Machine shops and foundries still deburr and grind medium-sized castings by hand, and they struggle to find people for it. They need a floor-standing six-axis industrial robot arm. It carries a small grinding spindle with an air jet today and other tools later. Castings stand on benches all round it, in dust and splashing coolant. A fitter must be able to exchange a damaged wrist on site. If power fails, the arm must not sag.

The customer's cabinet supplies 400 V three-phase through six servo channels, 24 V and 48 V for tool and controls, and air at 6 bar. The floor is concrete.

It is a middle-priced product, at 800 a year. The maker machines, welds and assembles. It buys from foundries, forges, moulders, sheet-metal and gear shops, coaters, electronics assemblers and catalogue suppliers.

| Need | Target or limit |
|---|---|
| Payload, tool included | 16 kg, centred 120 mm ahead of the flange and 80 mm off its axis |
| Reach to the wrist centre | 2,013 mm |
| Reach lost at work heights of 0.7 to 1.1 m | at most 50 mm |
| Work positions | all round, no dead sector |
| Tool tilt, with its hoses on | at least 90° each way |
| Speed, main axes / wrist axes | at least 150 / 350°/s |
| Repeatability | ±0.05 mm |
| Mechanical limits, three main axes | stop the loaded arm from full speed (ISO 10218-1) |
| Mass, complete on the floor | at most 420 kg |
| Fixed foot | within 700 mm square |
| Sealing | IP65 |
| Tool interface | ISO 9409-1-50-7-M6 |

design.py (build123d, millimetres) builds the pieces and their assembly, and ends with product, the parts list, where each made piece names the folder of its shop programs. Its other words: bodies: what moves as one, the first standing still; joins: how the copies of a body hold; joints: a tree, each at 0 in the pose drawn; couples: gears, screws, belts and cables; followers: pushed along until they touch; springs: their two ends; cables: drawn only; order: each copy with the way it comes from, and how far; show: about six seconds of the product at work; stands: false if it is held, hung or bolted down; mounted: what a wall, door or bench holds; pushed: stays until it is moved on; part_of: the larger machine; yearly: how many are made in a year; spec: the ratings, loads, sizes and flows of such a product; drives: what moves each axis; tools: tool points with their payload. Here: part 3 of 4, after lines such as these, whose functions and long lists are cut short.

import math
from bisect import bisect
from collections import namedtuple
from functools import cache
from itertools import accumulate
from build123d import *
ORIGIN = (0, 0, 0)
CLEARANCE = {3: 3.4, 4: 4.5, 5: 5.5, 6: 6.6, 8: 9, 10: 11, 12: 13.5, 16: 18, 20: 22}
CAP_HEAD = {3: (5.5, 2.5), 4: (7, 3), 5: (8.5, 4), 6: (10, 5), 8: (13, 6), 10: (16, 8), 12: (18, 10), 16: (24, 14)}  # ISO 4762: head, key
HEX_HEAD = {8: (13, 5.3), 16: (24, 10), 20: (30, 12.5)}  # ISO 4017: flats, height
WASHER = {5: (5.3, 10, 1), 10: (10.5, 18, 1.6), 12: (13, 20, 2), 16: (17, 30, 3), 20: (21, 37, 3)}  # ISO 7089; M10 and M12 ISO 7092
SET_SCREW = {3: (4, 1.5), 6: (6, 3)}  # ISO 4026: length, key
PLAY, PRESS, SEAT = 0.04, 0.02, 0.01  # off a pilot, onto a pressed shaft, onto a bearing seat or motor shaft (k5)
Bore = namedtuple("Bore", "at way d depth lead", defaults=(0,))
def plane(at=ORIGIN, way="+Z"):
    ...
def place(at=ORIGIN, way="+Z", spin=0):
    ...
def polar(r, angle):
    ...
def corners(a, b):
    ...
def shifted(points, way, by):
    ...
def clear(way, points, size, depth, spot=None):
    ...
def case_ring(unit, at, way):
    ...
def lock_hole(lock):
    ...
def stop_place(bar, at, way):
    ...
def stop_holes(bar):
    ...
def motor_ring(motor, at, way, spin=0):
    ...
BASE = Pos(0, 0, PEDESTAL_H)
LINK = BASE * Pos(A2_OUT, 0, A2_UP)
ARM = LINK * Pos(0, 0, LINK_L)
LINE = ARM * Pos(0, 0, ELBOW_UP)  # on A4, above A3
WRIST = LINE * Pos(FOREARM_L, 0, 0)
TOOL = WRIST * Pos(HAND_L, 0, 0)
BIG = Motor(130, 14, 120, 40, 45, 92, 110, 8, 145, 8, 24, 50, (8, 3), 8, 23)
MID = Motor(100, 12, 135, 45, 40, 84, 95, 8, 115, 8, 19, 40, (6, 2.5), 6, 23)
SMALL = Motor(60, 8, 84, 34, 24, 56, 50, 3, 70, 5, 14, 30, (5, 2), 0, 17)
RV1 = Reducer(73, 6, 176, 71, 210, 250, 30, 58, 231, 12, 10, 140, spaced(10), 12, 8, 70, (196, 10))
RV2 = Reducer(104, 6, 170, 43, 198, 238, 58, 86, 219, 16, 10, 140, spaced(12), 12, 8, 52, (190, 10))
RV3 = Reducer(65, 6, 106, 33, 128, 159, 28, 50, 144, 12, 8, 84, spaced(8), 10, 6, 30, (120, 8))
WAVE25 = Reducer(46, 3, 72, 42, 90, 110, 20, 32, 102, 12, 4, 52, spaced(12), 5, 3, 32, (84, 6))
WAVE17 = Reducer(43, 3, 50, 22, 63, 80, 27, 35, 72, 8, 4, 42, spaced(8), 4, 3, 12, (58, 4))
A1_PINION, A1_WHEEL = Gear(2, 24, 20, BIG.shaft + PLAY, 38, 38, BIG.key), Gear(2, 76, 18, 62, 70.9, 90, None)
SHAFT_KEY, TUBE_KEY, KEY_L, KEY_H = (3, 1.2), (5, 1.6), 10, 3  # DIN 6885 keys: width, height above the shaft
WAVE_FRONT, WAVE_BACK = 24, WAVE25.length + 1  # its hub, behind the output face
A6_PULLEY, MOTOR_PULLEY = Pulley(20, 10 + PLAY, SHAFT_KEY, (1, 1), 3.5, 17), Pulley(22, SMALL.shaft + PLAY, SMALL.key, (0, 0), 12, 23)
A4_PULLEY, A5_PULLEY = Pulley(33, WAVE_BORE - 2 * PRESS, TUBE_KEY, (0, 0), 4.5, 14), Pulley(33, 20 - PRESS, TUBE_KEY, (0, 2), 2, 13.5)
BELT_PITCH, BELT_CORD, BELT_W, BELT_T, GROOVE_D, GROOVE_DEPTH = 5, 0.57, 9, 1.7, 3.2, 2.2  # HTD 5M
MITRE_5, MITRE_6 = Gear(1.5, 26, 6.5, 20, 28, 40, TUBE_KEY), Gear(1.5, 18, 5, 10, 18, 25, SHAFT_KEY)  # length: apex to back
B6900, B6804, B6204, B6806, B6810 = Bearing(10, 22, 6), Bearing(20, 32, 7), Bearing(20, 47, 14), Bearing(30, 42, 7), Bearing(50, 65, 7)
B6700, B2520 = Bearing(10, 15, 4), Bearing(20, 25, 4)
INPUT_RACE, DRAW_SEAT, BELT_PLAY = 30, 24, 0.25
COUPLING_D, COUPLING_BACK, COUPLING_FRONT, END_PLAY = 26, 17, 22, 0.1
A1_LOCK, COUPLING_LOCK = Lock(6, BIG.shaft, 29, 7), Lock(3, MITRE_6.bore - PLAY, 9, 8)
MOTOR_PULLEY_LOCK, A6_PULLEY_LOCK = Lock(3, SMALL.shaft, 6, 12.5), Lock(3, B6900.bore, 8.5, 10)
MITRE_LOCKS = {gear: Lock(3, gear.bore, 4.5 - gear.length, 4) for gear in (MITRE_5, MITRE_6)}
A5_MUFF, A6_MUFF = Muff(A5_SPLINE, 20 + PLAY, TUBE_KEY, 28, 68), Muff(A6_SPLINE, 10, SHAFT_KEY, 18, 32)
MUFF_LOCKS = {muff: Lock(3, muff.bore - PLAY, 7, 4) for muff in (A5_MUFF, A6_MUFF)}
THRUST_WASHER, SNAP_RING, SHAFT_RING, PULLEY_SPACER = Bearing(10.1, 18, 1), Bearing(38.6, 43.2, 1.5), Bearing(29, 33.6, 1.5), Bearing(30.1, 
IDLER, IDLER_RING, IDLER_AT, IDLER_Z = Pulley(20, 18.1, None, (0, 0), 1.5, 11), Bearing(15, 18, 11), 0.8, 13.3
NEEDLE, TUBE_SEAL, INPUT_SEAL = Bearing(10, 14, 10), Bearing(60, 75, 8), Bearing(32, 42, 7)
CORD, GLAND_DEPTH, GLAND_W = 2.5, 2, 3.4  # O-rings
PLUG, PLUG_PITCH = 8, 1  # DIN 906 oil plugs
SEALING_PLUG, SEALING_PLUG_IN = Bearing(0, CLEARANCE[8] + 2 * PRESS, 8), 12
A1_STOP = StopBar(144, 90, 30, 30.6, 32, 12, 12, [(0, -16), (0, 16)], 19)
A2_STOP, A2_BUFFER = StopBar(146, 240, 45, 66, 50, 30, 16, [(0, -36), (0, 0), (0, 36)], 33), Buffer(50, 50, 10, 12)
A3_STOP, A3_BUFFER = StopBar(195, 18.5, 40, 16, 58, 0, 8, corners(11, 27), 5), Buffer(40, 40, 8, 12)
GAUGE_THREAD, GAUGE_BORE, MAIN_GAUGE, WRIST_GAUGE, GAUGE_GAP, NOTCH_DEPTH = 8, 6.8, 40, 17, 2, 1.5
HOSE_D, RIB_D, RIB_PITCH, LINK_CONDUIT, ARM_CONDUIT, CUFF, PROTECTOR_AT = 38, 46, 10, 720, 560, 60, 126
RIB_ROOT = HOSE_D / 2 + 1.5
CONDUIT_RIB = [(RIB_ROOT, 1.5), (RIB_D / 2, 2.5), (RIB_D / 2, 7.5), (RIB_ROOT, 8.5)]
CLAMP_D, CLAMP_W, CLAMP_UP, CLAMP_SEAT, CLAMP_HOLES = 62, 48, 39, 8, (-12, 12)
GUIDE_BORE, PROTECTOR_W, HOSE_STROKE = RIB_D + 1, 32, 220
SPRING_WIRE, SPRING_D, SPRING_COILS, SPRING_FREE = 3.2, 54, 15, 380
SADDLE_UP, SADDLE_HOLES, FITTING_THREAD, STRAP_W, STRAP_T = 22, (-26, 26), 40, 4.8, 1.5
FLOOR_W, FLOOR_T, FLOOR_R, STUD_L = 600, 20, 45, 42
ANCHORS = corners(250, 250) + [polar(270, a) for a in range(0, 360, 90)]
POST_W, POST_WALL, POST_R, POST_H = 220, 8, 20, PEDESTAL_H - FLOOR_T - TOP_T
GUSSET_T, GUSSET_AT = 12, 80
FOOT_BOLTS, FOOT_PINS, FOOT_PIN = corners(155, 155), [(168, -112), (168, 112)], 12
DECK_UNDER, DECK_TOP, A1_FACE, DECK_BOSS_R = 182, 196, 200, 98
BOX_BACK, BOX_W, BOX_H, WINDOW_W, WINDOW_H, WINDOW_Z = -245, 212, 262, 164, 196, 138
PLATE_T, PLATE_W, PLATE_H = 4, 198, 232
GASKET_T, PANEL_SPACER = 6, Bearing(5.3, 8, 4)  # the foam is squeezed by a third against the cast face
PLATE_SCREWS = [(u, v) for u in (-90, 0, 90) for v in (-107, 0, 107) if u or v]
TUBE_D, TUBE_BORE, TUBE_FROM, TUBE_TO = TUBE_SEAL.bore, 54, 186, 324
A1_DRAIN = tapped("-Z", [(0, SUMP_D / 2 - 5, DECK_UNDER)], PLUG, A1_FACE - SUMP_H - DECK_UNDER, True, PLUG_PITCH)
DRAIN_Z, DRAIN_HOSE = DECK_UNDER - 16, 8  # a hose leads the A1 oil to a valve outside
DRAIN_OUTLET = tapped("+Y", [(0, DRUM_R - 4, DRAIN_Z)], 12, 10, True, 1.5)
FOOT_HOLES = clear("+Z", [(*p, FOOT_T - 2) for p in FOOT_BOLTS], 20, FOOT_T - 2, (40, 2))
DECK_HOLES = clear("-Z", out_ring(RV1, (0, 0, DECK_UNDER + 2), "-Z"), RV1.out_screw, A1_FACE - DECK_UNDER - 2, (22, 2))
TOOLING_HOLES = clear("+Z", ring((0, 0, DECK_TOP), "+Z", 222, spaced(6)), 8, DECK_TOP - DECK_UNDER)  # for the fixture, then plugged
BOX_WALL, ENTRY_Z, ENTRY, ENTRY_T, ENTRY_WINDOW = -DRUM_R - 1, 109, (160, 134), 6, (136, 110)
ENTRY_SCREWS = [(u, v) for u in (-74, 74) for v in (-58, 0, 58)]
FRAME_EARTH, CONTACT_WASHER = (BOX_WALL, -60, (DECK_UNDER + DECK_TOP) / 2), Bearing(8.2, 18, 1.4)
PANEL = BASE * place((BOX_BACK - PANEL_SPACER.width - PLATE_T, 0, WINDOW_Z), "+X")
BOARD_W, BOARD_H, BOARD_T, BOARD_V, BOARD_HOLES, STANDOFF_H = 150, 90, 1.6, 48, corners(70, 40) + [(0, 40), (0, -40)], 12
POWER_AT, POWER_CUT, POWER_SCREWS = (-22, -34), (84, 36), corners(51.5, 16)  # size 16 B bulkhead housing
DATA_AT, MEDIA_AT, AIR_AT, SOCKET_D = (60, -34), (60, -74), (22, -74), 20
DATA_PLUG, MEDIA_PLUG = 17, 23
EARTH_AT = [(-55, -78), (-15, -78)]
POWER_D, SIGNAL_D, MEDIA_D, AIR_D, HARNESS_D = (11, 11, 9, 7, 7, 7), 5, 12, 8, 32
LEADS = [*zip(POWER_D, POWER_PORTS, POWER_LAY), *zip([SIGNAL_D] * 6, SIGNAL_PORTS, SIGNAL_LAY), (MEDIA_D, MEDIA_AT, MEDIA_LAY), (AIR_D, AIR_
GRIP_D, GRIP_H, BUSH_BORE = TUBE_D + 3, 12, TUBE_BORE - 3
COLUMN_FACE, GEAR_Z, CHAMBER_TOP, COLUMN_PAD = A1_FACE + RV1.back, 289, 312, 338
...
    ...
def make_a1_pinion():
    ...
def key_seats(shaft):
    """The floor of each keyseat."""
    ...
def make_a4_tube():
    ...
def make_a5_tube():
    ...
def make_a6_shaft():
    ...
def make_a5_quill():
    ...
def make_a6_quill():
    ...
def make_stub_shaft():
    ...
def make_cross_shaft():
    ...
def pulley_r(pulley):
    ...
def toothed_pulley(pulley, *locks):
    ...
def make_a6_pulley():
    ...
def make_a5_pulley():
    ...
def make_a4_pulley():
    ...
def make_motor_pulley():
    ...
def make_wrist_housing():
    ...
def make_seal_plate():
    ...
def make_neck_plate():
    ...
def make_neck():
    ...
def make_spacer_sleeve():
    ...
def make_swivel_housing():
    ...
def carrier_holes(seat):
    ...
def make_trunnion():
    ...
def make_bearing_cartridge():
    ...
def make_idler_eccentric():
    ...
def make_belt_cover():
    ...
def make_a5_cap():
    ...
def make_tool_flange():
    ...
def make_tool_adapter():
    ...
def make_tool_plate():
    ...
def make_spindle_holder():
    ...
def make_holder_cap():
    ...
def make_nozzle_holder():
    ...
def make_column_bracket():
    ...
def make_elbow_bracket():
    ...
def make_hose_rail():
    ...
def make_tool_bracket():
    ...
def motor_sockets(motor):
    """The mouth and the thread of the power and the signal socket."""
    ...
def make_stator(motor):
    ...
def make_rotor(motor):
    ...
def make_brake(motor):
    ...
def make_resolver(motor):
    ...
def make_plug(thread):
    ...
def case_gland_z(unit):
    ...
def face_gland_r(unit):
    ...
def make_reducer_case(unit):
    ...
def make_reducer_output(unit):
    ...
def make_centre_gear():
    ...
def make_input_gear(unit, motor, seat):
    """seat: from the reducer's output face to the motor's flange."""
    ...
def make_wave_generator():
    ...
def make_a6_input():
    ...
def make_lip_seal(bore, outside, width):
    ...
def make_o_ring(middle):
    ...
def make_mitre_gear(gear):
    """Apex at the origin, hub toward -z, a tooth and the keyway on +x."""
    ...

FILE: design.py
def make_belt(*wheels):
    """Round the wheels (x, y, pulley), given anticlockwise. Drawn without its teeth"""
    normals = [math.degrees(math.atan2(v - y, u - x) - math.acos((pulley_r(a) - pulley_r(b)) / math.hypot(u - x, v - y))) for (x, y, a), (u, v, b) in zip(wheels, wheels[1:] + wheels[:1])]
    with BuildPart() as part:
        for more, mode in ((BELT_T, Mode.ADD), (0, Mode.SUBTRACT)):
            arcs = [[Vector(x, y) + polar(pulley_r(pulley) + more, normals[k - 1] + share * ((normals[k] - normals[k - 1]) % 360)) for share in (0, 0.5, 1)] for k, (x, y, pulley) in enumerate(wheels)]
            with BuildSketch():
                with BuildLine():
                    for k, arc in enumerate(arcs):
                        Line(arcs[k - 1][-1], arc[0])
                        ThreePointArc(*arc)
                make_face()
            extrude(amount=BELT_W, mode=mode)
    return part.part


def make_muff(muff):
    """Keyed at z = 0; a splined shaft plugs into its other end, which is countersunk to lead it in."""
    splined, r = muff.spline.width + 3, muff.spline.module * muff.spline.teeth / 2
    with BuildPart() as part:
        Cylinder(muff.outside / 2, muff.length, align=ON_FLOOR)
        machine([Bore(ORIGIN, "-Z", muff.bore, muff.length - splined, 0.5)], [lock_hole(MUFF_LOCKS[muff])])
        extrude(Pos(0, 0, muff.length) * toothed(muff.spline, 0, 1, 1.25), splined, dir=(0, 0, -1), mode=Mode.SUBTRACT)
        add(revolved([(0, -2), (r - 1, -2), (r + 1.5, 0), (0, 0)], (0, 0, muff.length)), mode=Mode.SUBTRACT)
        keyway(muff.bore, muff.key, 0, KEY_L + 3)
    return part.part


def make_coupling():
    """Its set screw sets the A6 shaft's end play; the motor's shaft slides in on its key."""
    with BuildPart() as part:
        add(tube(0, COUPLING_D, -COUPLING_BACK, COUPLING_FRONT))
        machine([Bore((0, 0, -COUPLING_BACK), "-Z", SMALL.shaft + PLAY, COUPLING_BACK, 0.5), Bore((0, 0, COUPLING_FRONT), "+Z", MITRE_6.bore, COUPLING_FRONT, 0.5)], [lock_hole(COUPLING_LOCK)])
        keyway(SMALL.shaft, SMALL.key, -COUPLING_BACK, 0)
        keyway(MITRE_6.bore, SHAFT_KEY, 0, COUPLING_FRONT)
    return part.part


@cache
def make_ring(bearing, outer, tight=SEAT):
    """The N7 housing's interference is drawn on the outer ring"""
    parting = bearing.bore + max(0.32 * (bearing.outside - bearing.bore), 2.4)
    with BuildPart() as part:
        add(tube(*((parting + 0.1, bearing.outside + tight) if outer else (bearing.bore, parting)), 0, bearing.width))
    return part.part


@cache
def make_needle_bearing():
    with BuildPart() as part:
        add(tube(NEEDLE.bore, NEEDLE.outside + PRESS, 0, NEEDLE.width))
    return part.part


def make_snap_ring(sizes):
    with BuildPart() as part:
        add(tube(sizes.bore, sizes.outside, 0, sizes.width))
        Box(sizes.outside, 8, 4 * sizes.width, align=(Align.MIN, Align.CENTER, Align.CENTER), mode=Mode.SUBTRACT)
    return part.part


@cache
def make_key(key):
    with BuildPart() as part:
        with BuildSketch():
            SlotOverall(KEY_L, key[0], rotation=90)
        extrude(amount=KEY_H)
    return part.part


# ---------------------------------------------------------------- fasteners and fittings
def hexagon(flats, z, height, mode=Mode.ADD):
    with BuildSketch(Plane.XY.offset(z)) as sketch:
        RegularPolygon(flats / 2, 6, major_radius=False)
    extrude(sketch.sketch, height, mode=mode)


@cache
def make_screw(size, length, standard="ISO4762"):
    r = size / 2
    with BuildPart() as part:
        add(revolved([(0, -length), (r - 0.4, -length), (r, 0.4 - length), (r, 0), (0, 0)]))
        if standard == "ISO4762":
            head, key = CAP_HEAD[size]
            add(revolved([(0, 0), (head / 2, 0), (head / 2, 0.9 * size), (head / 2 - 0.1 * size, size), (0, size)]))
            hexagon(key, 0.45 * size, size, Mode.SUBTRACT)
        else:
            hexagon(HEX_HEAD[size][0], 0, HEX_HEAD[size][1])
    return part.part


@cache
def make_set_screw(size):
    r, (length, key) = size / 2, SET_SCREW[size]
    with BuildPart() as part:
        add(revolved([(0, -length), (0.76 * r, -length), (r, 0.24 * r - length), (r, 0), (0, 0)]))
        hexagon(key, -r, r, Mode.SUBTRACT)
    return part.part


@cache
def make_nut(size, flats, height):
    with BuildPart() as part:
        hexagon(flats, 0, height)
        Hole(size / 2)
    return part.part


@cache
def make_sleeve(inner, outer, length):
    """A plain ring, tube or stud."""
    with BuildPart() as part:
        add(tube(inner, outer, 0, length))
    return part.part


@cache
def make_dowel(d):
    with BuildPart() as part:
        add(revolved([(0, 0), *stepped([(d, 2 * d)], lead=0.3), (0, 2 * d)]))
    return part.part


@cache
def make_oil_plug():
    with BuildPart() as part:
        add(tube(0, PLUG, -PLUG, 0))
        hexagon(4, -4, 4, Mode.SUBTRACT)
    return part.part


@cache
def make_window_plug():
    r = BELT_WINDOWS.d / 2
    with BuildPart() as part:
        add(revolved([(0, -8), (r, -8), (r, 0), (r + 2, 0), (r + 2, 3, 1), (0, 3)]))
        hexagon(8, -1, 4, Mode.SUBTRACT)
    return part.part


@cache
def make_gauge_cartridge(reach):
    """With its pin drawn back."""
    r = GAUGE_THREAD / 2
    with BuildPart() as part:
        add(revolved([(0, -reach), (1.5, 2 - reach), (1.5, 4 - reach), (3.25, 4 - reach), (3.25, -7), (r, -7), (r, 0), (6, 0), (6, 7, 1.5), (0, 7)]))
        hexagon(5, 3, 4, Mode.SUBTRACT)
    return part.part


@cache
def make_buffer(buffer):
    r, stud = buffer.d / 2, buffer.stud / 2
    with BuildPart() as part:
        add(revolved([(0, -buffer.stud_l), (stud, -buffer.stud_l), (stud, 0), (r, 0), (r, buffer.length, 3), (0, buffer.length)]))
    return part.part


def make_drain_elbow():
    """Its thread points to -z, its spout to +x."""
    drop = DECK_UNDER - DRAIN_Z
    with BuildPart() as part:
        add(revolved([(0, -7), (PLUG / 2, -7), (PLUG / 2, 0), (6, 0), (6, drop + 7), (0, drop + 7)]))
        add(tube(0, 11, 0, 18, (0, 0, drop), "+X"))
        hexagon(4, drop + 4, 3, Mode.SUBTRACT)
        add([tube(0, 5, -7, drop + 3), tube(0, 4.8, 0, 18, (0, 0, drop), "+X")], mode=Mode.SUBTRACT)
    return part.part


def make_drain_valve():
    r = DRAIN_OUTLET.d / 2
    with BuildPart() as part:
        add(revolved([(0, -22), (5, -22), (5, -10), (r, -10), (r, 16, 2), (0, 16)]))
        hexagon(17, 1, 6)
    return part.part


def make_motor_connector():
    with BuildPart() as part:
        for size, z, height in (((113, 43), 0, -4), ((93, 43), -4, -25), ((POWER_CUT[0] - 2, POWER_CUT[1] - 2), 0, 18)):
            with BuildSketch(Plane.XY.offset(z)):
                RectangleRounded(*size, 4)
            extrude(amount=height)
        with BuildSketch(Plane.XY.offset(-29)):
            RectangleRounded(*POWER_CUT, 3)
            with GridLocations(9, 8, 8, 4):
                Circle(1.25, mode=Mode.SUBTRACT)
        extrude(amount=14, mode=Mode.SUBTRACT)
        machine(holes=[clear("-Z", [(*p, -4) for p in POWER_SCREWS], 4, 4)])
    return part.part


@cache
def make_panel_socket(plug):
    r = plug / 2
    with BuildPart() as part:
        add(revolved([(0, -8), (r - 2.5, -8), (r - 2.5, -20), (r, -20), (r, -4), (14, -4), (14, 0), (SOCKET_D / 2, 0), (SOCKET_D / 2, 14), (0, 14)]))
    return part.part


def make_air_bulkhead():
    with BuildPart() as part:
        add(revolved([(AIR_D / 2, -16), (8, -16), (8, 0), (SOCKET_D / 2, 0), (SOCKET_D / 2, 14), (AIR_D / 2, 14)]))
        hexagon(24, -5, 5)
        Hole(AIR_D / 2)
    return part.part


def make_cable_grip():
    """Closes the column's bore above the cable tube and holds each lead."""
    with BuildPart() as part:
        add(revolved([(0, -GRIP_H), *stepped([(GRIP_D + 0.4, GRIP_H), (GRIP_D + 3, 3)], -GRIP_H), (0, 3)]))
        with BuildSketch():
            for d, _, (u, v) in LEADS:
                with Locations((-v, u)):
                    Circle(d / 2)
        extrude(amount=20, both=True, mode=Mode.SUBTRACT)
    return part.part


def make_cable_bush():
    """Lines the lower mouth of the cable tube."""
    r, seat = BUSH_BORE / 2, TUBE_BORE / 2 + PRESS
    with BuildPart() as part:
        add(revolved([(r, -6, 4), (r + 6, -6, 1), (r + 6, 0), (seat, 0), (seat, 19), (seat - 0.5, 20), (r, 18)]))
    return part.part


def make_entry_plate():
    """With its moulded-on gasket, and a sealing membrane round each lead."""
    with BuildPart() as part:
        with BuildSketch():
            RectangleRounded(*ENTRY, 10)
            for d, (u, v), _ in LEADS:
                with Locations((u, v + WINDOW_Z - ENTRY_Z)):
                    Circle(d / 2, mode=Mode.SUBTRACT)
            with Locations(ENTRY_SCREWS):
                Circle(CLEARANCE[4] / 2, mode=Mode.SUBTRACT)
        extrude(amount=ENTRY_T)
    return part.part


def make_conduit_fitting(hose):
    """It grips the conduit's last ribs; its thread points to -z."""
    r, thread = hose / 2, FITTING_THREAD / 2
    with BuildPart() as part:
        add(revolved([(15.5, -15), (thread, -15), (thread, 0), (25, 0), (25, 6), (r + 5, 6), (r + 5, 22), (r + 7, 22), (r + 7, 34, 2), (r, 34), (r, 6), (15.5, 6)]))
    return part.part


def make_harness_saddle():
    """Foot on z = 0, conduit along x."""
    with BuildPart() as part:
        with BuildSketch(Plane.YZ):
            Rectangle(2 * SADDLE_HOLES[1] + 12, CLAMP_SEAT, align=(Align.CENTER, Align.MIN))
            with Locations((0, SADDLE_UP)):
                Circle(HARNESS_D / 2 + 4)
                Circle(HARNESS_D / 2, mode=Mode.SUBTRACT)
        extrude(amount=9, both=True)
        machine(holes=[clear("+Z", [(0, y, CLAMP_SEAT) for y in SADDLE_HOLES], 5, CLAMP_SEAT)])
    return part.part


@cache
def make_harness_strap():
    """Round the conduit, which runs along z, and through the wall toward +y."""
    with BuildPart() as part:
        for more, mode in ((STRAP_T, Mode.ADD), (0, Mode.SUBTRACT)):
            r = HARNESS_D / 2 + more
            extrude(rounded([(r, STRAP_REACH + more), (-r, STRAP_REACH + more), (-r, -r, r - 0.1), (r, -r, r - 0.1)]), STRAP_W / 2, both=True, mode=mode)
        with Locations((0, STRAP_REACH + 3.5)):
            Box(8, 6, 8)
    return part.part


# ---------------------------------------------------------------- dress pack and tool
@cache
def make_hose_clamp(bore):
    """Foot on z = 0, hose along x. It opens on a hinge to take the hose; drawn closed"""
    with BuildPart() as part:
        with BuildSketch(Plane.YZ):
            Rectangle(36, 20, align=(Align.CENTER, Align.MIN))
            with Locations((0, CLAMP_UP)):
                Circle(CLAMP_D / 2 - 3)
        extrude(amount=CLAMP_W / 2, both=True)
        for way in ("+X", "-X"):
            add(tube(0, CLAMP_D, CLAMP_W / 2 - 6, CLAMP_W / 2, (0, 0, CLAMP_UP), way))
        with BuildSketch(plane((0, 0, CLAMP_UP), "+X")):  # hinge and latch
            SlotOverall(CLAMP_D + 12, 12)
        extrude(amount=12, both=True)
        add(tube(0, bore, -CLAMP_W, CLAMP_W, (0, 0, CLAMP_UP), "+X"), mode=Mode.SUBTRACT)
        machine(holes=[clear("+Z", [(x, 0, CLAMP_SEAT) for x in CLAMP_HOLES], 5, CLAMP_SEAT, (10, CLAMP_D))])
    return part.part


@cache
def make_conduit(length):
    ribs = [(r, z + dz) for z in range(-length // 2, length // 2, RIB_PITCH) for r, dz in CONDUIT_RIB]
    with BuildPart() as part:
        add(revolved([(RIB_ROOT - 1, -length / 2), (RIB_ROOT, -length / 2), *ribs, (RIB_ROOT, length / 2), (RIB_ROOT - 1, length / 2)], way="+X"))
    return part.part


@cache
def make_protector():
    """One of two half shells that latch round the conduit; drawn without its latches"""
    half = PROTECTOR_W / 2
    ribs = [(r, half - k * RIB_PITCH - dz) for k in range(3) for r, dz in CONDUIT_RIB][2:-2]  # two, in the conduit's grooves
    with BuildPart() as part:
        add(revolved([(RIB_D / 2, -half), (31, -half, 3), (31, half, 3), (RIB_D / 2, half), *ribs], way="+X"))
        split(bisect_by=Plane.XZ)
    return part.part


def make_return_spring():
    with BuildPart() as part:
        add(tube(SPRING_D - 2 * SPRING_WIRE, SPRING_D, 0, SPRING_L))
    return part.part


def make_junction_box():
    with BuildPart() as part:
        with BuildSketch():
            RectangleRounded(*JUNCTION[:2], 8)
        extrude(amount=JUNCTION[2])
        fillet(part.edges().group_by(Axis.Z)[-1], 2)
        for v in JUNCTION_LEADS:
            add(tube(0, 15, 0, 14, (JUNCTION[0] / 2, v, JUNCTION[2] / 2), "+X"))
        for mouth, d in JUNCTION_INLETS:
            add(tube(0, d + 8, 0, -mouth[2], mouth))
        for u, v in corners(18, 16):  # capped spare ports
            add(tube(12, 22, 0, 8, (u, v, JUNCTION[2])))
        machine(holes=[clear("+Z", [(*p, CLAMP_SEAT) for p in JUNCTION_SCREWS], 5, CLAMP_SEAT, (10, JUNCTION[2]))])
    return part.part


def make_spindle_body():
    r = SPINDLE_D / 2
    with BuildPart() as part:
        add(revolved([(0, SPINDLE_TOP), (28, SPINDLE_TOP, 3), (28, HOLDER_TOP), (r, HOLDER_TOP), (r, HOLDER_UNDER), (29, HOLDER_UNDER), (29, SPINDLE_NOSE + 10), (20, SPINDLE_NOSE), (5.05, SPINDLE_NOSE), (5.05, -40), (12, -40), (12, 60), (0, 60)]))
        with Locations((0, 0, HOLDER_UNDER - 12)), PolarLocations(29, 12):  # cooling slots
            Box(6, 4, 14, mode=Mode.SUBTRACT)
    return part.part


def make_spindle_rotor():
    """With its M6 arbor."""
    with BuildPart() as part:
        add(revolved([(0, 59.95), (11.5, 59.95), (11.5, -39.95), (5, -39.95), (5, SPINDLE_NOSE - 2), (8, SPINDLE_NOSE - 2), (8, ARBOR_END), (0, ARBOR_END)]))
        hexagon(17, ARBOR_END, 12)
        machine(holes=[ARBOR_THREAD])
    return part.part


def make_mounted_point():
    with BuildPart() as part:
        add(revolved([(0, ARBOR_END + 12), (3, ARBOR_END + 12), (3, ARBOR_END), (9, ARBOR_END, 2), (6, POINT_END, 5), (0, POINT_END)]))
    return part.part


def make_air_fitting():
    with BuildPart() as part:
        add(revolved([(1.3, -10), (2.5, -10), (2.5, 0), (4, 0), (4, FITTING_L), (2, FITTING_L), (2, 2), (1.3, 2)]))
        hexagon(8, 0, 5)
        Hole(1.3)
    return part.part


def make_air_valve():
    with BuildPart() as part:
        with BuildSketch(plane((0, 0, sum(VALVE_SCREWS) / 2), "+X")):
            RectangleRounded(20, 60, 3)
        extrude(amount=VALVE_T)
        add(revolved([(0, -22), (4, -22), (4, -16), (8, -16), (8, 0, 3), (0, 0)], VALVE_OUTLET))  # push-in fitting
        add(tube(0, 12, -12, 0, VALVE_INLET, "+Y"))
        add(tube(0, 9, -10, 0, VALVE_SOCKET, "+Y"))
        machine(holes=[clear("+X", [(VALVE_T - 5, 0, z) for z in VALVE_SCREWS], 4, VALVE_T - 5, (8, 5))])
    return part.part


# ---------------------------------------------------------------- where the units lie
A1_UNIT, A2_UNIT, A3_UNIT = BASE * place((0, 0, A1_FACE), "-Z"), LINK * place((0, A2_OUTPUT, 0), "-Y"), ARM * place((0, A3_OUTPUT, 0), "-Y")
A4_UNIT, A5_UNIT, A6_UNIT = WRIST * place((A4_OUTPUT, 0, 0), "+X"), WRIST * place((0, A5_OUTPUT, 0), "-Y", 180), WRIST * place((A6_OUTPUT, 0, 0), "+X")
M1, M2, M3 = BASE * place(A1_MOTOR, "-Z", -A1_MOTOR_ANGLE), LINK * place((0, A2_SEAT, 0), "-Y", 180), ARM * place((0, A3_SEAT, 0), "-Y")
SLIDES = [LINE * place((ARM_BACK - STEP_T, -MOTOR_PITCH, 0), "-X", 180), LINE * place((MOTOR_FACE, MOTOR_PITCH, 0), "-X")]
M4, M5 = LINE * place((ARM_BACK - STEP_T - SLIDE_T, -MOTOR_PITCH, 0), "+X", -90), LINE * place((MOTOR_FACE - SLIDE_T, MOTOR_PITCH, 0), "+X")
M6 = LINE * place((MOTOR_FACE - SPACER_L, 0, 0), "+X", -90)
MOTORS = [(M1, BIG), (M2, BIG), (M3, MID), (M4, SMALL), (M5, SMALL), (M6, SMALL)]
MAIN_UNITS = [(A1_UNIT, RV1), (A2_UNIT, RV2), (A3_UNIT, RV3)]
HOUSING = LINE * place((ARM_FRONT, 0, 0), "+X")
COVER, CAP = WRIST * place((0, CHEEK_Y, 0), "-Y"), WRIST * place((0, A5_OUTPUT + WAVE25.back, 0), "+Y")
TRUNNION, CARTRIDGE = WRIST * place(way="-Y"), WRIST * place((CROSS_X, 0, 0), "-Y")
CROSS = [at * Rot(0, 0, 180 / MITRE_6.teeth) for at in (TRUNNION, CARTRIDGE)]
STUB = WRIST * place(way="+Y", spin=180 / MITRE_5.teeth)
A4_AT, A5_AT, A6_AT = (LINE * place((shaft.start, 0, 0), "+X") for shaft in (A4_TUBE, A5_TUBE, A6_SHAFT))
A5_QUILL_AT, A6_QUILL_AT = (WRIST * place((shaft.start, 0, 0), "+X") for shaft in (A5_QUILL, A6_QUILL))
ADAPTER, TOOL_PLATE, TOOL_FRONT = TOOL * place(way="+X"), TOOL * place((ADAPTER_T, 0, 0), "+X"), TOOL * Pos(HOLDER_FRONT, TOOL_FRONT_Y, 0)
ON_COLUMN, ON_ELBOW, ON_RAIL, ON_TOOL = BASE * Pos(0, 0, BRACKET_Z), ARM * place((0, A3_FACE, 0), "-Y"), ARM * Pos(0, 0, RAIL_Z), TOOL * place((0, HOLDER_Y + BRACKET_T, 0), "-Y")
FLIP = Rot(180, 0, 0)
CLAMPS = [ON_COLUMN * Pos(*COLUMN_CLAMP, BRACKET_T), *(LINK * place((LINK_HOSE_X, LINK_PAD, z), "-Y", 90) for z in LINK_CLAMPS), ON_RAIL * Pos(*LOOP_CLAMP, 0) * FLIP, ON_TOOL * Pos(*TOOL_CLAMP, 0) * FLIP]
GUIDES = [ON_RAIL * Pos(*p, BRACKET_T) for p in RAIL_CLAMPS]
HOSE = [at * Pos(0, 0, CLAMP_UP) for at in CLAMPS + GUIDES]
PROTECTORS = [HOSE[5] * Pos(PROTECTOR_AT, 0), HOSE[6] * Pos((CLAMP_W + PROTECTOR_W) / 2, 0)]
UPPER_HOSE, SPRING = PROTECTORS[1] * Pos((PROTECTOR_W - ARM_CONDUIT) / 2, 0), PROTECTORS[0] * place((PROTECTOR_W / 2, 0, 0), "+X")
JUNCTION_BOX, SADDLE = ON_ELBOW * Pos(*JUNCTION_AT, BRACKET_T), ON_COLUMN * Pos(0, 0, BRACKET_T) * SADDLE_AT
FITTINGS = [ON_ELBOW * Pos(*p, BRACKET_T) for p in (HARNESS_AT, ELBOW_HOSE_AT)]
ENTRY_PLATE, SEAL_PLATE = BASE * place((BOX_WALL - ENTRY_T, 0, ENTRY_Z), "+X"), HOUSING * Pos(0, 0, SEAL_PLATE_AT)
EARTHS = [*(PANEL * Pos(*p, PLATE_T) for p in EARTH_AT), BASE * place(FRAME_EARTH, "-X")]
DRAIN_ELBOW, DRAIN_VALVE = BASE * place(A1_DRAIN.points[0], "-Z", -90), BASE * place(DRAIN_OUTLET.points[0], "+Y")
STOPS = [BASE * stop_place(A1_STOP, (0, 0, COLUMN_FACE), "-Z"), BASE * stop_place(A2_STOP, A2_CENTRE, "-Y"), ARM * stop_place(A3_STOP, (0, A3_FACE, 0), "-Y")]
BUFFERS = {"A2": [STOPS[1] * at for at in buffer_seats(A2_STOP, A2_BUFFER)], "A3": [STOPS[2] * at for at in buffer_seats(A3_STOP, A3_BUFFER)]}
CROSS_BEARINGS = [at * Pos(0, 0, z) for at in CROSS for z in (MITRE_6.length, CARRIER_END - B6900.width)]
# The A4 tube and the A5 stub shaft each have a bearing that locates them and, behind the wave generator, one that floats.
FIXED_BEARINGS = [LINE * place((A4_BEARING_X, 0, 0), "+X"), A5_UNIT * Pos(0, 0, -WAVE_FRONT)]
FLOATING_BEARINGS = [at * place((0, 0, -WAVE_BACK), "-Z") for at in (A4_UNIT, A5_UNIT)]
NECK_BEARINGS = [WRIST * place((-MITRE_5.length, 0, 0), "-X"), WRIST * place((A5_MUFF_X, 0, 0), "+X")]
TUBE_BEARING, SHAFT_BEARINGS = A5_AT * Pos(0, 0, A5_REAR + A5_SPAN), [A6_AT * Pos(0, 0, z) for z in (A6_REAR, A6_REAR + B6700.width + A6_SPAN)]
SUPPORT, ON_IDLER = TRUNNION * Pos(0, 0, -SUPPORT_Y), COVER * Pos(IDLER_X, IDLER_Z)
A1_ROTOR = M1 * Rot(0, 0, 180 / A1_PINION.teeth)
PINION = A1_ROTOR * place((0, 0, COLUMN_PAD - GEAR_Z), "-Z")
TUBE_PULLEYS = [A4_AT * place((0, 0, A4_PULLEY.length), "-Z"), A5_AT * place((0, 0, A5_REAR), "-Z")]
MOTOR_PULLEYS = [LINE * place((A4_FROM - MOTOR_PULLEY.rim, -MOTOR_PITCH, 0), "+X", -90), LINE * place((A5_FROM + B6804.width + A5_PULLEY.bosses[1] - MOTOR_PULLEY.rim, MOTOR_PITCH, 0), "+X")]
A6_PULLEYS = [at * Pos(0, 0, CARRIER_END) for at in CROSS]
MITRES = {MITRE_5: [WRIST * place(way="+X"), STUB * FLIP], MITRE_6: [WRIST * place(way="+X"), CROSS[0] * FLIP, CROSS[1] * FLIP, WRIST * place((CROSS_X, 0, 0), "-X")]}

MUFFS = {muff: WRIST * place((x, 0, 0), "-X") for muff, x in ((A5_MUFF, A5_MUFF_X), (A6_MUFF, A6_MUFF_X))}
THRUST_WASHERS = [*(at * Pos(0, 0, -END_PLAY - THRUST_WASHER.width) for at in (A5_AT, A5_QUILL_AT)), A5_QUILL_AT * Pos(0, 0, QUILL_L)]
COUPLING = THRUST_WASHERS[0] * Pos(0, 0, -COUPLING_FRONT)
LOCKED = [(PINION, A1_LOCK), *((at, MOTOR_PULLEY_LOCK) for at in MOTOR_PULLEYS), (COUPLING, COUPLING_LOCK), *((at, MITRE_LOCKS[gear]) for gear in MITRES for at in MITRES[gear]),
          *((at, A6_PULLEY_LOCK) for at in A6_PULLEYS), *((at, MUFF_LOCKS[muff]) for muff, at in MUFFS.items())]
SET_SCREWS = [at * place((-lock.shaft / 2 - SET_SCREW[lock.size][0], 0, lock.z), "-X") for at, lock in LOCKED]


def seats(frame, holes):
    return [frame * place(p, holes.way) for p in holes.points]


def flat_seats(frame, points, z, way="+Z"):
    return [frame * place((*p[:2], z), way) for p in points]


def case_seats(frame, unit):
    return flat_seats(frame, case_ring(unit, ORIGIN, "+Z"), -unit.front)


def motor_seats(motors):
    return [at for frame, motor in motors for at in flat_seats(frame, motor_ring(motor, ORIGIN, "+Z"), -motor.flange, "-Z")]


SCREWS = {  # standard, size, length, where the heads bear; grade 10.9, set with thread locker
    "Foot bolt": ("ISO4017", 20, 50, [at * Pos(0, 0, WASHER[20][2]) for at in seats(BASE, FOOT_HOLES)]),
    "Panel screw": ("ISO4762", 5, 16, flat_seats(PANEL, PLATE_SCREWS, 0, "-Z")),
    "Connector screw": ("ISO4762", 4, 8, flat_seats(PANEL * Pos(POWER_AT), POWER_SCREWS, -4, "-Z")),
    "Board screw": ("ISO4762", 3, 8, flat_seats(PANEL * Pos(0, BOARD_V), BOARD_HOLES, STANDOFF_H + BOARD_T)),
    "Earth bolt": ("ISO4017", 8, 20, [at * Pos(0, 0, CONTACT_WASHER.width) for at in EARTHS]),
    "Entry screw": ("ISO4762", 4, 12, flat_seats(ENTRY_PLATE, ENTRY_SCREWS, 0, "-Z")),
    "A1 case screw": ("ISO4762", 10, 45, case_seats(A1_UNIT, RV1)),
    "A1 output screw": ("ISO4762", 12, 35, seats(BASE, DECK_HOLES)),
    "A2 case screw": ("ISO4762", 10, 45, case_seats(A2_UNIT, RV2)),
    "A2 output screw": ("ISO4762", 12, 40, [at * Pos(0, 0, WASHER[12][2]) for at in seats(LINK, HUB_HOLES[0])]),
    "A2 draw screw": ("ISO4762", BIG.draw, 65, [A2_UNIT * Pos(0, 0, -DRAW_SEAT)]),
    "A3 case screw": ("ISO4762", 8, 35, case_seats(A3_UNIT, RV3)),
    "A3 output screw": ("ISO4762", 10, 35, [at * Pos(0, 0, WASHER[10][2]) for at in seats(LINK, HUB_HOLES[1])]),
    "A3 draw screw": ("ISO4762", MID.draw, 35, [A3_UNIT * Pos(0, 0, -DRAW_SEAT)]),
    "Main motor screw": ("ISO4762", 8, 25, motor_seats(MOTORS[:3])),
    "Wrist motor screw": ("ISO4762", 5, 16, motor_seats(MOTORS[3:5])),
    "A6 motor screw": ("ISO4762", 5, 65, motor_seats(MOTORS[5:])),
    "A4 slide screw": ("ISO4762", 5, 25, flat_seats(SLIDES[0], SLIDE_SCREWS, SLIDE_T + WASHER[5][2])),
    "Slide screw": ("ISO4762", 5, 20, flat_seats(SLIDES[1], SLIDE_SCREWS, SLIDE_T + WASHER[5][2])),
    "A1 stop screw": ("ISO4762", A1_STOP.screw, 40, seats(STOPS[0], stop_holes(A1_STOP))),
    "A2 stop screw": ("ISO4762", A2_STOP.screw, 55, seats(STOPS[1], stop_holes(A2_STOP))),
    "A3 stop screw": ("ISO4762", A3_STOP.screw, 25, seats(STOPS[2], stop_holes(A3_STOP))),
    "Motor plate screw": ("ISO4762", 6, 25, seats(LINE, MOTOR_PLATE_HOLES[0])),
    "Seam screw": ("ISO4762", 8, 45, seats(HOUSING, SEAM_HOLES)),
    "A4 case screw": ("ISO4762", 4, 20, case_seats(A4_UNIT, WAVE25)),
    "A4 output screw": ("ISO4762", 5, 16, seats(A4_UNIT, NECK_PLATE_HOLES[0])),
    "Neck screw": ("ISO4762", 4, 16, flat_seats(A4_UNIT, NECK_PLATE_HOLES[2].points, NECK_PLATE_T + NECK_FLANGE_T)),
    "A5 case screw": ("ISO4762", 4, 25, seats(CAP, CAP_HOLES[0])),
    "A5 output screw": ("ISO4762", 5, 60, seats(WRIST, HEAD_HOLES)),
    "Trunnion screw": ("ISO4762", 4, 20, seats(TRUNNION, carrier_holes(HEAD_Y))),
    "Cartridge screw": ("ISO4762", 4, 12, seats(CARTRIDGE, carrier_holes(CARTRIDGE_SEAT))),
    "Idler screw": ("ISO4762", 4, 20, seats(ON_IDLER, ECCENTRIC_HOLE)),
    "Cover screw": ("ISO4762", 4, 20, seats(COVER, COVER_HOLES)),
    "A6 case screw": ("ISO4762", 4, 16, case_seats(A6_UNIT, WAVE17)),
    "A6 output screw": ("ISO4762", 4, 16, seats(A6_UNIT, FLANGE_HOLES[0])),
    "Adapter screw": ("ISO4762", 6, 25, seats(ADAPTER, ADAPTER_HOLES[0])),
    "Tool plate screw": ("ISO4762", 6, 25, seats(TOOL_PLATE, TOOL_PLATE_HOLES[0])),
    "Holder screw": ("ISO4762", 6, 16, seats(TOOL_PLATE, TOOL_PLATE_HOLES[1])),
    "Holder cap screw": ("ISO4762", 4, 35, seats(TOOL, HOLDER_CAP_HOLES)),
    "Nozzle screw": ("ISO4762", 4, 16, seats(TOOL_FRONT, NOZZLE_HOLES)),
    "Valve screw": ("ISO4762", 4, 25, [TOOL_FRONT * place((VALVE_T - 5, 0, z), "+X") for z in VALVE_SCREWS]),
    "Bracket screw": ("ISO4762", 6, 16, flat_seats(ON_COLUMN, COLUMN_BRACKET.holes, BRACKET_T) + flat_seats(ON_ELBOW, ELBOW_BRACKET.holes[:2], BRACKET_T) + flat_seats(ON_TOOL, TOOL_BRACKET.holes, 0, "-Z")),
    "Rail screw": ("ISO4762", 8, 20, flat_seats(ON_RAIL, HOSE_RAIL.holes, BRACKET_T)),
    "Clamp screw": ("ISO4762", 5, 16, [at * Pos(x, 0, CLAMP_SEAT) for at in CLAMPS + GUIDES for x in CLAMP_HOLES]),
    "Saddle screw": ("ISO4762", 5, 16, [SADDLE * Pos(0, y, CLAMP_SEAT) for y in SADDLE_HOLES]),
    "Junction screw": ("ISO4762", 5, 16, flat_seats(JUNCTION_BOX, JUNCTION_SCREWS, CLAMP_SEAT)),
}


def screws(name):
    standard, size, length, places = SCREWS[name]
    return [at * make_screw(size, length, standard) for at in places]


def dowels(d, places):
    return [at * Pos(0, 0, -d) * make_dowel(d) for at in places]


def keys(at, shaft):
    return [at * seat * make_key(key) for seat, (_, _, key) in zip(key_seats(shaft), shaft.keys)]


def plugs(motors, socket):
    return [at * mouth * make_plug(thread) for at, motor in motors for mouth, thread in [motor_sockets(motor)[socket]]]


def output_seal(at, unit):
    return at * place((0, 0, -unit.nose), "-Z") * make_lip_seal(unit.out_d, *unit.seal)


def pilot_ring(at, d, z):
    return at * Pos(0, 0, z) * make_o_ring(d - GLAND_DEPTH)


def face_ring(at, unit):
    return at * Pos(0, 0, -GLAND_DEPTH / 2) * make_o_ring(2 * face_gland_r(unit))


if __name__ == "__main__":
    gusset, pulley, motor_pulley, slide, cross_shaft = make_gusset(), make_a6_pulley(), make_motor_pulley(), make_motor_slide(), make_cross_shaft()
    assembly = Compound(children=[
        Pos(0, 0, 0) * make_floor_plate(),  # Floor plate-1
        Pos(0, 0, FLOOR_T) * make_post(),  # Post-1
        *[Rot(0, 0, a) * place((POST_W / 2, side * GUSSET_AT + GUSSET_T / 2, FLOOR_T), "-Y") * gusset for a in range(0, 360, 90) for side in (-1, 1)],  # Gusset
        Pos(0, 0, FLOOR_T + POST_H) * make_top_plate(),  # Top plate-1
        *[at * make_sleeve(*WASHER[16]) for at in flat_seats(Pos(), ANCHORS, FLOOR_T)],  # Anchor washer
        *[at * make_sleeve(0, 16, STUD_L) for at in flat_seats(Pos(), ANCHORS, 0)],  # Anchor stud
        *[at * make_nut(16, 24, 14.8) for at in flat_seats(Pos(), ANCHORS, FLOOR_T + WASHER[16][2])],  # Anchor nut
        BASE * make_base_frame(),  # Base frame-1
        *dowels(FOOT_PIN, flat_seats(BASE, FOOT_PINS, 0)),  # Foot pin
        *[at * make_sleeve(*WASHER[20]) for at in seats(BASE, FOOT_HOLES)],  # Foot washer
        *screws("Foot bolt"),  # Foot bolt
        BASE * Pos(0, 0, TUBE_FROM) * make_cable_tube(),  # Cable tube-1
        BASE * Pos(0, 0, DECK_UNDER) * make_cable_bush(),  # Cable bush-1
        BASE * Pos(0, 0, COLUMN_PAD) * make_cable_grip(),  # Cable grip-1
        *[at * Pos(0, 0, -SEALING_PLUG_IN) * make_sleeve(*SEALING_PLUG) for at in seats(BASE, TOOLING_HOLES) + seats(BASE, COLUMN_TOOLING)],  # Sealing plug
        DRAIN_ELBOW * make_drain_elbow(),  # Drain elbow-1
        DRAIN_VALVE * make_drain_valve(),  # Drain valve-1
        BASE * Pos(0, 0, DECK_TOP) * make_trailing_stop(),  # Trailing stop-1
        ENTRY_PLATE * make_entry_plate(),  # Entry plate-1
        *screws("Entry screw"),  # Entry screw
        PANEL * make_connector_plate(),  # Connector plate-1
        PANEL * Pos(0, 0, PLATE_T) * make_gasket(),  # Gasket-1
        *[at * make_sleeve(*PANEL_SPACER) for at in flat_seats(PANEL, PLATE_SCREWS, PLATE_T)],  # Panel spacer
        *screws("Panel screw"),  # Panel screw
        PANEL * Pos(POWER_AT) * make_motor_connector(),  # Motor connector-1
        *screws("Connector screw"),  # Connector screw
        PANEL * Pos(DATA_AT) * make_panel_socket(DATA_PLUG),  # Data socket-1
        PANEL * Pos(MEDIA_AT) * make_panel_socket(MEDIA_PLUG),  # Panel socket-1
        PANEL * Pos(AIR_AT) * make_air_bulkhead(),  # Air bulkhead-1
        *[PANEL * Pos(*p, PLATE_T) * make_nut(SOCKET_D, 24, 4) for p in (DATA_AT, MEDIA_AT, AIR_AT)],  # Socket nut
        *[at * make_sleeve(*CONTACT_WASHER) for at in EARTHS],  # Contact washer
        *screws("Earth bolt"),  # Earth bolt
        *[at * make_nut(8, 13, 6.8) for at in flat_seats(PANEL, EARTH_AT, 0, "-Z")],  # Earth nut
        *[PANEL * Pos(u, v + BOARD_V) * make_sleeve(3, 4.2, STANDOFF_H) for u, v in BOARD_HOLES],  # Standoff
        PANEL * Pos(0, BOARD_V, STANDOFF_H) * make_resolver_board(),  # Resolver board-1
        *screws("Board screw"),  # Board screw

        *[at * make_stator(BIG) for at in (M1, M2)],  # Main motor stator
        *[at * make_rotor(BIG) for at in (A1_ROTOR, M2)],  # Main motor rotor
        *[at * make_brake(BIG) for at in (M1, M2)],  # Main motor brake
        *[at * make_resolver(BIG) for at in (M1, M2)],  # Main motor resolver
        M3 * make_stator(MID),  # Elbow motor stator-1
        M3 * make_rotor(MID),  # Elbow motor rotor-1
        M3 * make_brake(MID),  # Elbow motor brake-1
        M3 * make_resolver(MID),  # Elbow motor resolver-1
        *[at * make_stator(SMALL) for at in (M4, M5, M6)],  # Wrist motor stator
        *[at * make_rotor(SMALL) for at in (M4, M5, M6 * Rot(0, 0, 90))],  # Wrist motor rotor
        *[at * make_brake(SMALL) for at in (M4, M5, M6)],  # Wrist motor brake
        *[at * make_resolver(SMALL) for at in (M4, M5, M6)],  # Wrist motor resolver
        *plugs(MOTORS[:3], 0),  # M23 plug
        *plugs(MOTORS[3:], 0),  # M17 plug
        *plugs(MOTORS, 1),  # M12 plug
        *[pilot_ring(at, BIG.pilot, BIG.spigot / 2) for at in (M1, M2)],  # Main motor O-ring
        pilot_ring(M3, MID.pilot, MID.spigot / 2),  # Elbow motor O-ring-1
        *screws("Main motor screw"),  # Main motor screw
        *screws("Wrist motor screw"),  # Wrist motor screw
        *screws("A6 motor screw"),  # A6 motor screw

        A1_UNIT * make_reducer_case(RV1),  # A1 reducer case-1
        A1_UNIT * make_reducer_output(RV1),  # A1 reducer carrier-1
        BASE * place((0, 0, A1_WHEEL_TOP), "-Z", -A1_MOTOR_ANGLE) * make_centre_gear(),  # A1 centre gear-1
        output_seal(A1_UNIT, RV1),  # A1 lip seal-1
        pilot_ring(A1_UNIT, RV1.body_d, case_gland_z(RV1)),  # A1 case O-ring-1
        face_ring(A1_UNIT, RV1),  # A1 face O-ring-1
        PINION * make_a1_pinion(),  # A1 pinion-1
        SET_SCREWS[0] * make_set_screw(A1_LOCK.size),  # A1 set screw-1
        BASE * place((0, 0, CHAMBER_TOP + TUBE_SEAL.width), "-Z") * make_lip_seal(*TUBE_SEAL),  # Tube seal-1
        *screws("A1 case screw"),  # A1 case screw
        *screws("A1 output screw"),  # A1 output screw
        BASE * make_column(),  # Column-1

        A2_UNIT * make_reducer_case(RV2),  # A2 reducer case-1
        A2_UNIT * make_reducer_output(RV2),  # A2 reducer carrier-1
        A2_UNIT * Rot(0, 0, 180) * make_input_gear(RV2, BIG, A2_SEAT - A2_OUTPUT),  # A2 input gear-1
        output_seal(A2_UNIT, RV2),  # A2 lip seal-1
        pilot_ring(A2_UNIT, RV2.body_d, case_gland_z(RV2)),  # A2 case O-ring-1
        face_ring(A2_UNIT, RV2),  # A2 face O-ring-1
        *screws("A2 case screw"),  # A2 case screw
        *[at * make_sleeve(*WASHER[12]) for at in seats(LINK, HUB_HOLES[0])],  # A2 washer
        *screws("A2 output screw"),  # A2 output screw
        *screws("A2 draw screw"),  # A2 draw screw
        LINK * make_link_arm(),  # Link arm-1

        A3_UNIT * make_reducer_case(RV3),  # A3 reducer case-1
        A3_UNIT * make_reducer_output(RV3),  # A3 reducer carrier-1
        A3_UNIT * make_input_gear(RV3, MID, A3_SEAT - A3_OUTPUT),  # A3 input gear-1
        output_seal(A3_UNIT, RV3),  # A3 lip seal-1
        pilot_ring(A3_UNIT, RV3.body_d, case_gland_z(RV3)),  # A3 case O-ring-1
        face_ring(A3_UNIT, RV3),  # A3 face O-ring-1
        *screws("A3 case screw"),  # A3 case screw
        *[at * make_sleeve(*WASHER[10]) for at in seats(LINK, HUB_HOLES[1])],  # A3 washer
        *screws("A3 output screw"),  # A3 output screw
        *screws("A3 draw screw"),  # A3 draw screw
        ARM * make_arm_housing(),  # Arm housing-1
        STOPS[0] * make_a1_stop(),  # A1 stop-1
        *screws("A1 stop screw"),  # A1 stop screw
        STOPS[1] * make_a2_stop(),  # A2 stop-1
        *[at * make_buffer(A2_BUFFER) for at in BUFFERS["A2"]],  # A2 buffer
        *screws("A2 stop screw"),  # A2 stop screw
        STOPS[2] * make_a3_stop(),  # A3 stop-1
        *[at * make_buffer(A3_BUFFER) for at in BUFFERS["A3"]],  # A3 buffer
        *screws("A3 stop screw"),  # A3 stop screw

        LINE * make_motor_plate(),  # Motor plate-1
        *screws("Motor plate screw"),  # Motor plate screw
        LINE * place((MOTOR_FACE, 0, 0), "-X") * make_motor_spacer(),  # Motor spacer-1
        *[at * slide for at in SLIDES],  # Motor slide
        *[at * make_sleeve(*WASHER[5]) for on in SLIDES for at in flat_seats(on, SLIDE_SCREWS, SLIDE_T)],  # Slide washer
        *screws("A4 slide screw"),  # A4 slide screw
        *screws("Slide screw"),  # Slide screw
        *[at * motor_pulley for at in MOTOR_PULLEYS],  # Motor pulley
        TUBE_PULLEYS[0] * make_a4_pulley(),  # A4 pulley-1
        A4_AT * Pos(0, 0, A4_PULLEY.length) * make_sleeve(*PULLEY_SPACER),  # Pulley spacer-1
        TUBE_PULLEYS[1] * make_a5_pulley(),  # A5 pulley-1
        TUBE_PULLEYS[0] * place((0, 0, A4_PULLEY.rim + BELT_PLAY), spin=180) * make_belt((0, 0, A4_PULLEY), (MOTOR_PITCH, 0, MOTOR_PULLEY)),  # A4 belt-1
        TUBE_PULLEYS[1] * Pos(0, 0, A5_PULLEY.rim + BELT_PLAY) * make_belt((0, 0, A5_PULLEY), (MOTOR_PITCH, 0, MOTOR_PULLEY)),  # A5 belt-1
        *[at * make_window_plug() for at in seats(ARM, BELT_WINDOWS)],  # Window plug
        COUPLING * make_coupling(),  # Coupling-1
        *[at * make_set_screw(3) for at in SET_SCREWS[1:]],  # Set screw
        *[at * make_sleeve(*THRUST_WASHER) for at in THRUST_WASHERS],  # Thrust washer
        A4_AT * make_a4_tube(),  # A4 tube-1
        A5_AT * make_a5_tube(),  # A5 tube-1
        A6_AT * make_a6_shaft(),  # A6 shaft-1
        A5_QUILL_AT * make_a5_quill(),  # A5 quill-1
        A6_QUILL_AT * make_a6_quill(),  # A6 quill-1
        MUFFS[A5_MUFF] * make_muff(A5_MUFF),  # A5 muff-1
        MUFFS[A6_MUFF] * make_muff(A6_MUFF),  # A6 muff-1
        *keys(A4_AT, A4_TUBE) + keys(A5_AT, A5_TUBE) + keys(A5_QUILL_AT, A5_QUILL) + keys(STUB * Pos(0, 0, STUB_SHAFT.start), STUB_SHAFT),  # Low key
        *keys(A6_AT, A6_SHAFT) + keys(A6_QUILL_AT, A6_QUILL) + [key for at in CROSS for key in keys(at * Pos(0, 0, CROSS_SHAFT.start), CROSS_SHAFT)],  # Key
        *[at * make_ring(B6806, False) for at in FIXED_BEARINGS],  # Fixed bearing inner ring
        *[at * make_ring(B6806, True) for at in FIXED_BEARINGS],  # Fixed bearing outer ring
        *[at * make_ring(B6806, False) for at in FLOATING_BEARINGS],  # Floating bearing inner ring
        *[at * make_ring(B6806, True, 0) for at in FLOATING_BEARINGS],  # Floating bearing outer ring
        FIXED_BEARINGS[0] * FLIP * make_snap_ring(SNAP_RING),  # Snap ring-1
        A4_UNIT * place((0, 0, -WAVE_FRONT), spin=180) * make_snap_ring(SHAFT_RING),  # Shaft ring-1
        A5_AT * make_ring(B6804, False),  # Rear bearing inner ring-1
        A5_AT * make_ring(B6804, True, 0),  # Rear bearing outer ring-1
        TUBE_BEARING * make_ring(B2520, False),  # Tube bearing inner ring-1
        TUBE_BEARING * make_ring(B2520, True, 0),  # Tube bearing outer ring-1
        *[at * make_ring(B6700, False) for at in SHAFT_BEARINGS],  # Shaft bearing inner ring
        *[at * make_ring(B6700, True, 0) for at in SHAFT_BEARINGS],  # Shaft bearing outer ring
        *[at * make_ring(B6204, False) for at in NECK_BEARINGS],  # Neck bearing inner ring
        *[at * make_ring(B6204, True) for at in NECK_BEARINGS],  # Neck bearing outer ring
        *[A5_QUILL_AT * Pos(0, 0, z) * make_needle_bearing() for z in (0, QUILL_L - NEEDLE.width)],  # Needle bearing

        HOUSING * make_wrist_housing(),  # Wrist housing-1
        *screws("Seam screw"),  # Seam screw
        SEAL_PLATE * make_seal_plate(),  # Seal plate-1
        pilot_ring(SEAL_PLATE, SEAL_PLATE_D, SEAL_PLATE_SEAT / 2),  # Seal plate O-ring-1
        SEAL_PLATE * Pos(0, 0, SEAL_PLATE_LIP) * make_lip_seal(*INPUT_SEAL),  # A4 input seal-1
        *[at * make_reducer_case(WAVE25) for at in (A4_UNIT, A5_UNIT)],  # Wrist reducer case
        *[at * make_reducer_output(WAVE25) for at in (A4_UNIT, A5_UNIT)],  # Wrist reducer output
        *[at * make_wave_generator() for at in (A4_UNIT, STUB * place((0, 0, A5_OUTPUT), "-Z"))],  # Wave generator
        *[output_seal(at, WAVE25) for at in (A4_UNIT, A5_UNIT)],  # Wrist lip seal
        *screws("A4 case screw"),  # A4 case screw
        *screws("A4 output screw"),  # A4 output screw
        WRIST * make_neck(),  # Neck-1
        A4_UNIT * make_neck_plate(),  # Neck plate-1
        *screws("Neck screw"),  # Neck screw
        A4_UNIT * Pos(0, 0, NECK_PLATE_T + NECK_SPIGOT) * make_spacer_sleeve(),  # Spacer sleeve-1
        *[at * make_mitre_gear(MITRE_5) for at in MITRES[MITRE_5]],  # A5 mitre gear
        STUB * Pos(0, 0, STUB_SHAFT.start) * make_stub_shaft(),  # Stub shaft-1
        *screws("A5 output screw"),  # A5 output screw
        WRIST * make_swivel_housing(),  # Swivel housing-1
        CAP * make_a5_cap(),  # A5 cap-1
        *screws("A5 case screw"),  # A5 case screw
        TRUNNION * make_trunnion(),  # Trunnion-1
        *screws("Trunnion screw"),  # Trunnion screw
        SUPPORT * make_ring(B6810, False),  # Cheek bearing inner ring-1
        SUPPORT * make_ring(B6810, True),  # Cheek bearing outer ring-1

        CARTRIDGE * make_bearing_cartridge(),  # Bearing cartridge-1
        *screws("Cartridge screw"),  # Cartridge screw
        *[at * make_ring(B6900, False) for at in CROSS_BEARINGS],  # Cross bearing inner ring
        *[at * make_ring(B6900, True) for at in CROSS_BEARINGS],  # Cross bearing outer ring
        *[at * Pos(0, 0, CROSS_SHAFT.start) * cross_shaft for at in CROSS],  # Cross shaft
        *[at * make_mitre_gear(MITRE_6) for at in MITRES[MITRE_6]],  # A6 mitre gear
        *[at * pulley for at in A6_PULLEYS],  # A6 pulley
        TRUNNION * Pos(0, 0, CARRIER_END + A6_PULLEY.rim + 0.5) * make_belt((0, 0, A6_PULLEY), (CROSS_X, 0, A6_PULLEY), (IDLER_X, IDLER_Z, IDLER)),  # A6 belt-1
        ON_IDLER * make_idler_eccentric(),  # Idler eccentric-1
        ON_IDLER * Pos(0, 0, IDLER_AT) * make_sleeve(*IDLER_RING),  # Idler ring-1
        ON_IDLER * place((0, 0, IDLER_AT + IDLER.length), "-Z") * toothed_pulley(IDLER),  # Idler pulley-1
        *screws("Idler screw"),  # Idler screw
        COVER * make_belt_cover(),  # Belt cover-1
        *screws("Cover screw"),  # Cover screw
        A6_UNIT * make_reducer_case(WAVE17),  # A6 reducer case-1
        A6_UNIT * make_reducer_output(WAVE17),  # A6 reducer output-1
        A6_UNIT * make_a6_input(),  # A6 wave generator-1
        output_seal(A6_UNIT, WAVE17),  # A6 lip seal-1
        *screws("A6 case screw"),  # A6 case screw
        A6_UNIT * make_tool_flange(),  # Tool flange-1
        *screws("A6 output screw"),  # A6 output screw

        *dowels(8, [A1_UNIT * Pos(RV1.dowel_r, 0), A2_UNIT * Pos(RV2.dowel_r, 0)]),  # Main dowel
        *dowels(6, [A3_UNIT * Pos(RV3.dowel_r, 0), HOUSING * Pos(*SEAM_PIN, -4), ADAPTER * Pos(polar(ISO_PCD / 2, ISO_PIN))]),  # Dowel
        *dowels(4, seats(LINE, PLATE_PINS)),  # Motor plate dowel
        *dowels(3, [A4_UNIT * Pos(WAVE25.dowel_r, 0), A5_UNIT * Pos(WAVE25.dowel_r, 0), A6_UNIT * Pos(WAVE17.dowel_r, 0), *seats(A4_UNIT, NECK_PLATE_HOLES[3])]),  # Wrist dowel
        *[at * make_oil_plug() for frame, holes in ((BASE, A1_PLUG), (BASE, A2_PLUGS), (ARM, A3_PLUGS), (HOUSING, A4_PLUGS[0]), (HOUSING, A4_PLUGS[1]), (CAP, CAP_HOLES[1]), *((LINK, plug) for plug in HUB_PLUGS), (WRIST, NECK_PLUG), (WRIST, NOSE_PLUG)) for at in seats(frame, holes)],  # Oil plug
        *[at * make_gauge_cartridge(MAIN_GAUGE) for at in (BASE * place(A1_GAUGE), BASE * place(A2_GAUGE, "+Y"), ARM * place(A3_GAUGE, "+Y"))],  # Gauge cartridge
        *[at * make_gauge_cartridge(WRIST_GAUGE) for at in (WRIST * place(A4_GAUGE, "+X"), WRIST * place(A5_GAUGE, "+Y"))],  # Wrist gauge cartridge

        ADAPTER * make_tool_adapter(),  # Tool adapter-1
        *screws("Adapter screw"),  # Adapter screw
        TOOL_PLATE * make_tool_plate(),  # Tool plate-1
        *screws("Tool plate screw"),  # Tool plate screw
        TOOL * make_spindle_holder(),  # Spindle holder-1
        *screws("Holder screw"),  # Holder screw
        TOOL * make_holder_cap(),  # Holder cap-1
        *screws("Holder cap screw"),  # Holder cap screw
        TOOL * Pos(SPINDLE_X, 0) * make_spindle_body(),  # Spindle body-1
        TOOL * Pos(SPINDLE_X, 0) * make_spindle_rotor(),  # Spindle rotor-1
        TOOL * Pos(SPINDLE_X, 0) * make_mounted_point(),  # Mounted point-1
        TOOL_FRONT * make_air_valve(),  # Air valve-1
        *screws("Valve screw"),  # Valve screw
        TOOL_FRONT * make_nozzle_holder(),  # Nozzle holder-1
        *screws("Nozzle screw"),  # Nozzle screw
        TOOL_FRONT * place(NOZZLE_INLET, "+X") * make_air_fitting(),  # Air fitting-1

        ON_COLUMN * make_column_bracket(),  # Column bracket-1
        ON_ELBOW * make_elbow_bracket(),  # Elbow bracket-1
        SADDLE * make_harness_saddle(),  # Harness saddle-1
        *screws("Saddle screw"),  # Saddle screw
        *[LINK * Pos(p) * make_harness_strap() for p in STRAPS],  # Harness strap
        FITTINGS[0] * make_conduit_fitting(HARNESS_D),  # Harness fitting-1
        FITTINGS[1] * make_conduit_fitting(HOSE_D),  # Hose fitting-1
        *[at * place((0, 0, -BRACKET_T), "-Z") * make_nut(FITTING_THREAD, 46, 5) for at in FITTINGS],  # Fitting nut
        ON_TOOL * make_tool_bracket(),  # Tool bracket-1
        *screws("Bracket screw"),  # Bracket screw
        ON_RAIL * make_hose_rail(),  # Hose rail-1
        *screws("Rail screw"),  # Rail screw
        *[at * make_hose_clamp(RIB_D) for at in CLAMPS],  # Hose clamp
        *[at * make_hose_clamp(GUIDE_BORE) for at in GUIDES],  # Hose guide
        *screws("Clamp screw"),  # Clamp screw
        HOSE[1] * Pos((LINK_CLAMPS[1] - LINK_CLAMPS[0]) / 2, 0) * make_conduit(LINK_CONDUIT),  # Link conduit-1
        UPPER_HOSE * make_conduit(ARM_CONDUIT),  # Arm conduit-1
        *[HOSE[k] * make_conduit(CUFF) for k in (0, 3, 4)],  # Hose cuff
        *[at * side * make_protector() for at in PROTECTORS for side in (Location(), FLIP)],  # Hose protector
        SPRING * make_return_spring(),  # Return spring-1
        JUNCTION_BOX * make_junction_box(),  # Junction box-1
        *screws("Junction screw"),  # Junction screw
    ])

# ---------------------------------------------------------------- parts list
ORANGE, BLACK = "#e2581c paint", "#1b1b1d paint"
S235, IRON, A356, AL6061, C45, CRMO = "mild steel S235", "ductile iron", "aluminium A356", "aluminium 6061-T6", "steel C45", "alloy steel 42CrMo4"
MADE = [
    (S235, BLACK, "Floor plate, Post, Gusset, Top plate, Connector plate, Elbow bracket, Tool bracket"), (S235, "zinc steel", "Column bracket, Hose rail"),
    (IRON, BLACK, "Base frame"), (IRON, ORANGE, "Column"), (A356, ORANGE, "Link arm, Arm housing, Wrist housing, Neck, Swivel housing, Belt cover"),
    (AL6061, ORANGE, "Motor plate, Motor slide, Motor spacer, Neck plate, A5 cap"),
    (AL6061, "aluminium", "Seal plate, Spacer sleeve, Motor pulley, A4 pulley, A5 pulley, A6 pulley, Tool adapter, Tool plate, Spindle holder, Holder cap"),
    (C45, "steel", "Cable tube, A4 tube, A5 tube, A6 shaft, A5 quill, A6 quill, Stub shaft, Cross shaft, Trunnion, Bearing cartridge, Idler eccentric"),
    (CRMO, "blackened steel", "A1 stop"), (CRMO, ORANGE, "A2 stop"), (CRMO, BLACK, "A3 stop"), ("TPU", "black rubber", "Trailing stop"), ("spring steel", "blackened steel", "Return spring"),
    (CRMO, "nickel", "Tool flange"), ("foam", "black rubber", "Gasket"), ("FR4", "green plastic", "Resolver board"), ("PA12", "white plastic", "Nozzle holder"),
]


def bought(name, grams, finish="steel", material="steel", threads=()):
    return {"bought": name, "grams": grams, "finish": finish, "material": material, **({"threads": list(threads)} if threads else {})}


def thread(male, d, pitch, start, end):
    return {"male": male, "d": d, "pitch": pitch, "from": list(start), "to": list(end)}


def threads_of(holes):
    return [thread(False, holes.d, holes.pitch, p, q) for p, q in zip(holes.points, shifted(holes.points, holes.way, -holes.depth))]
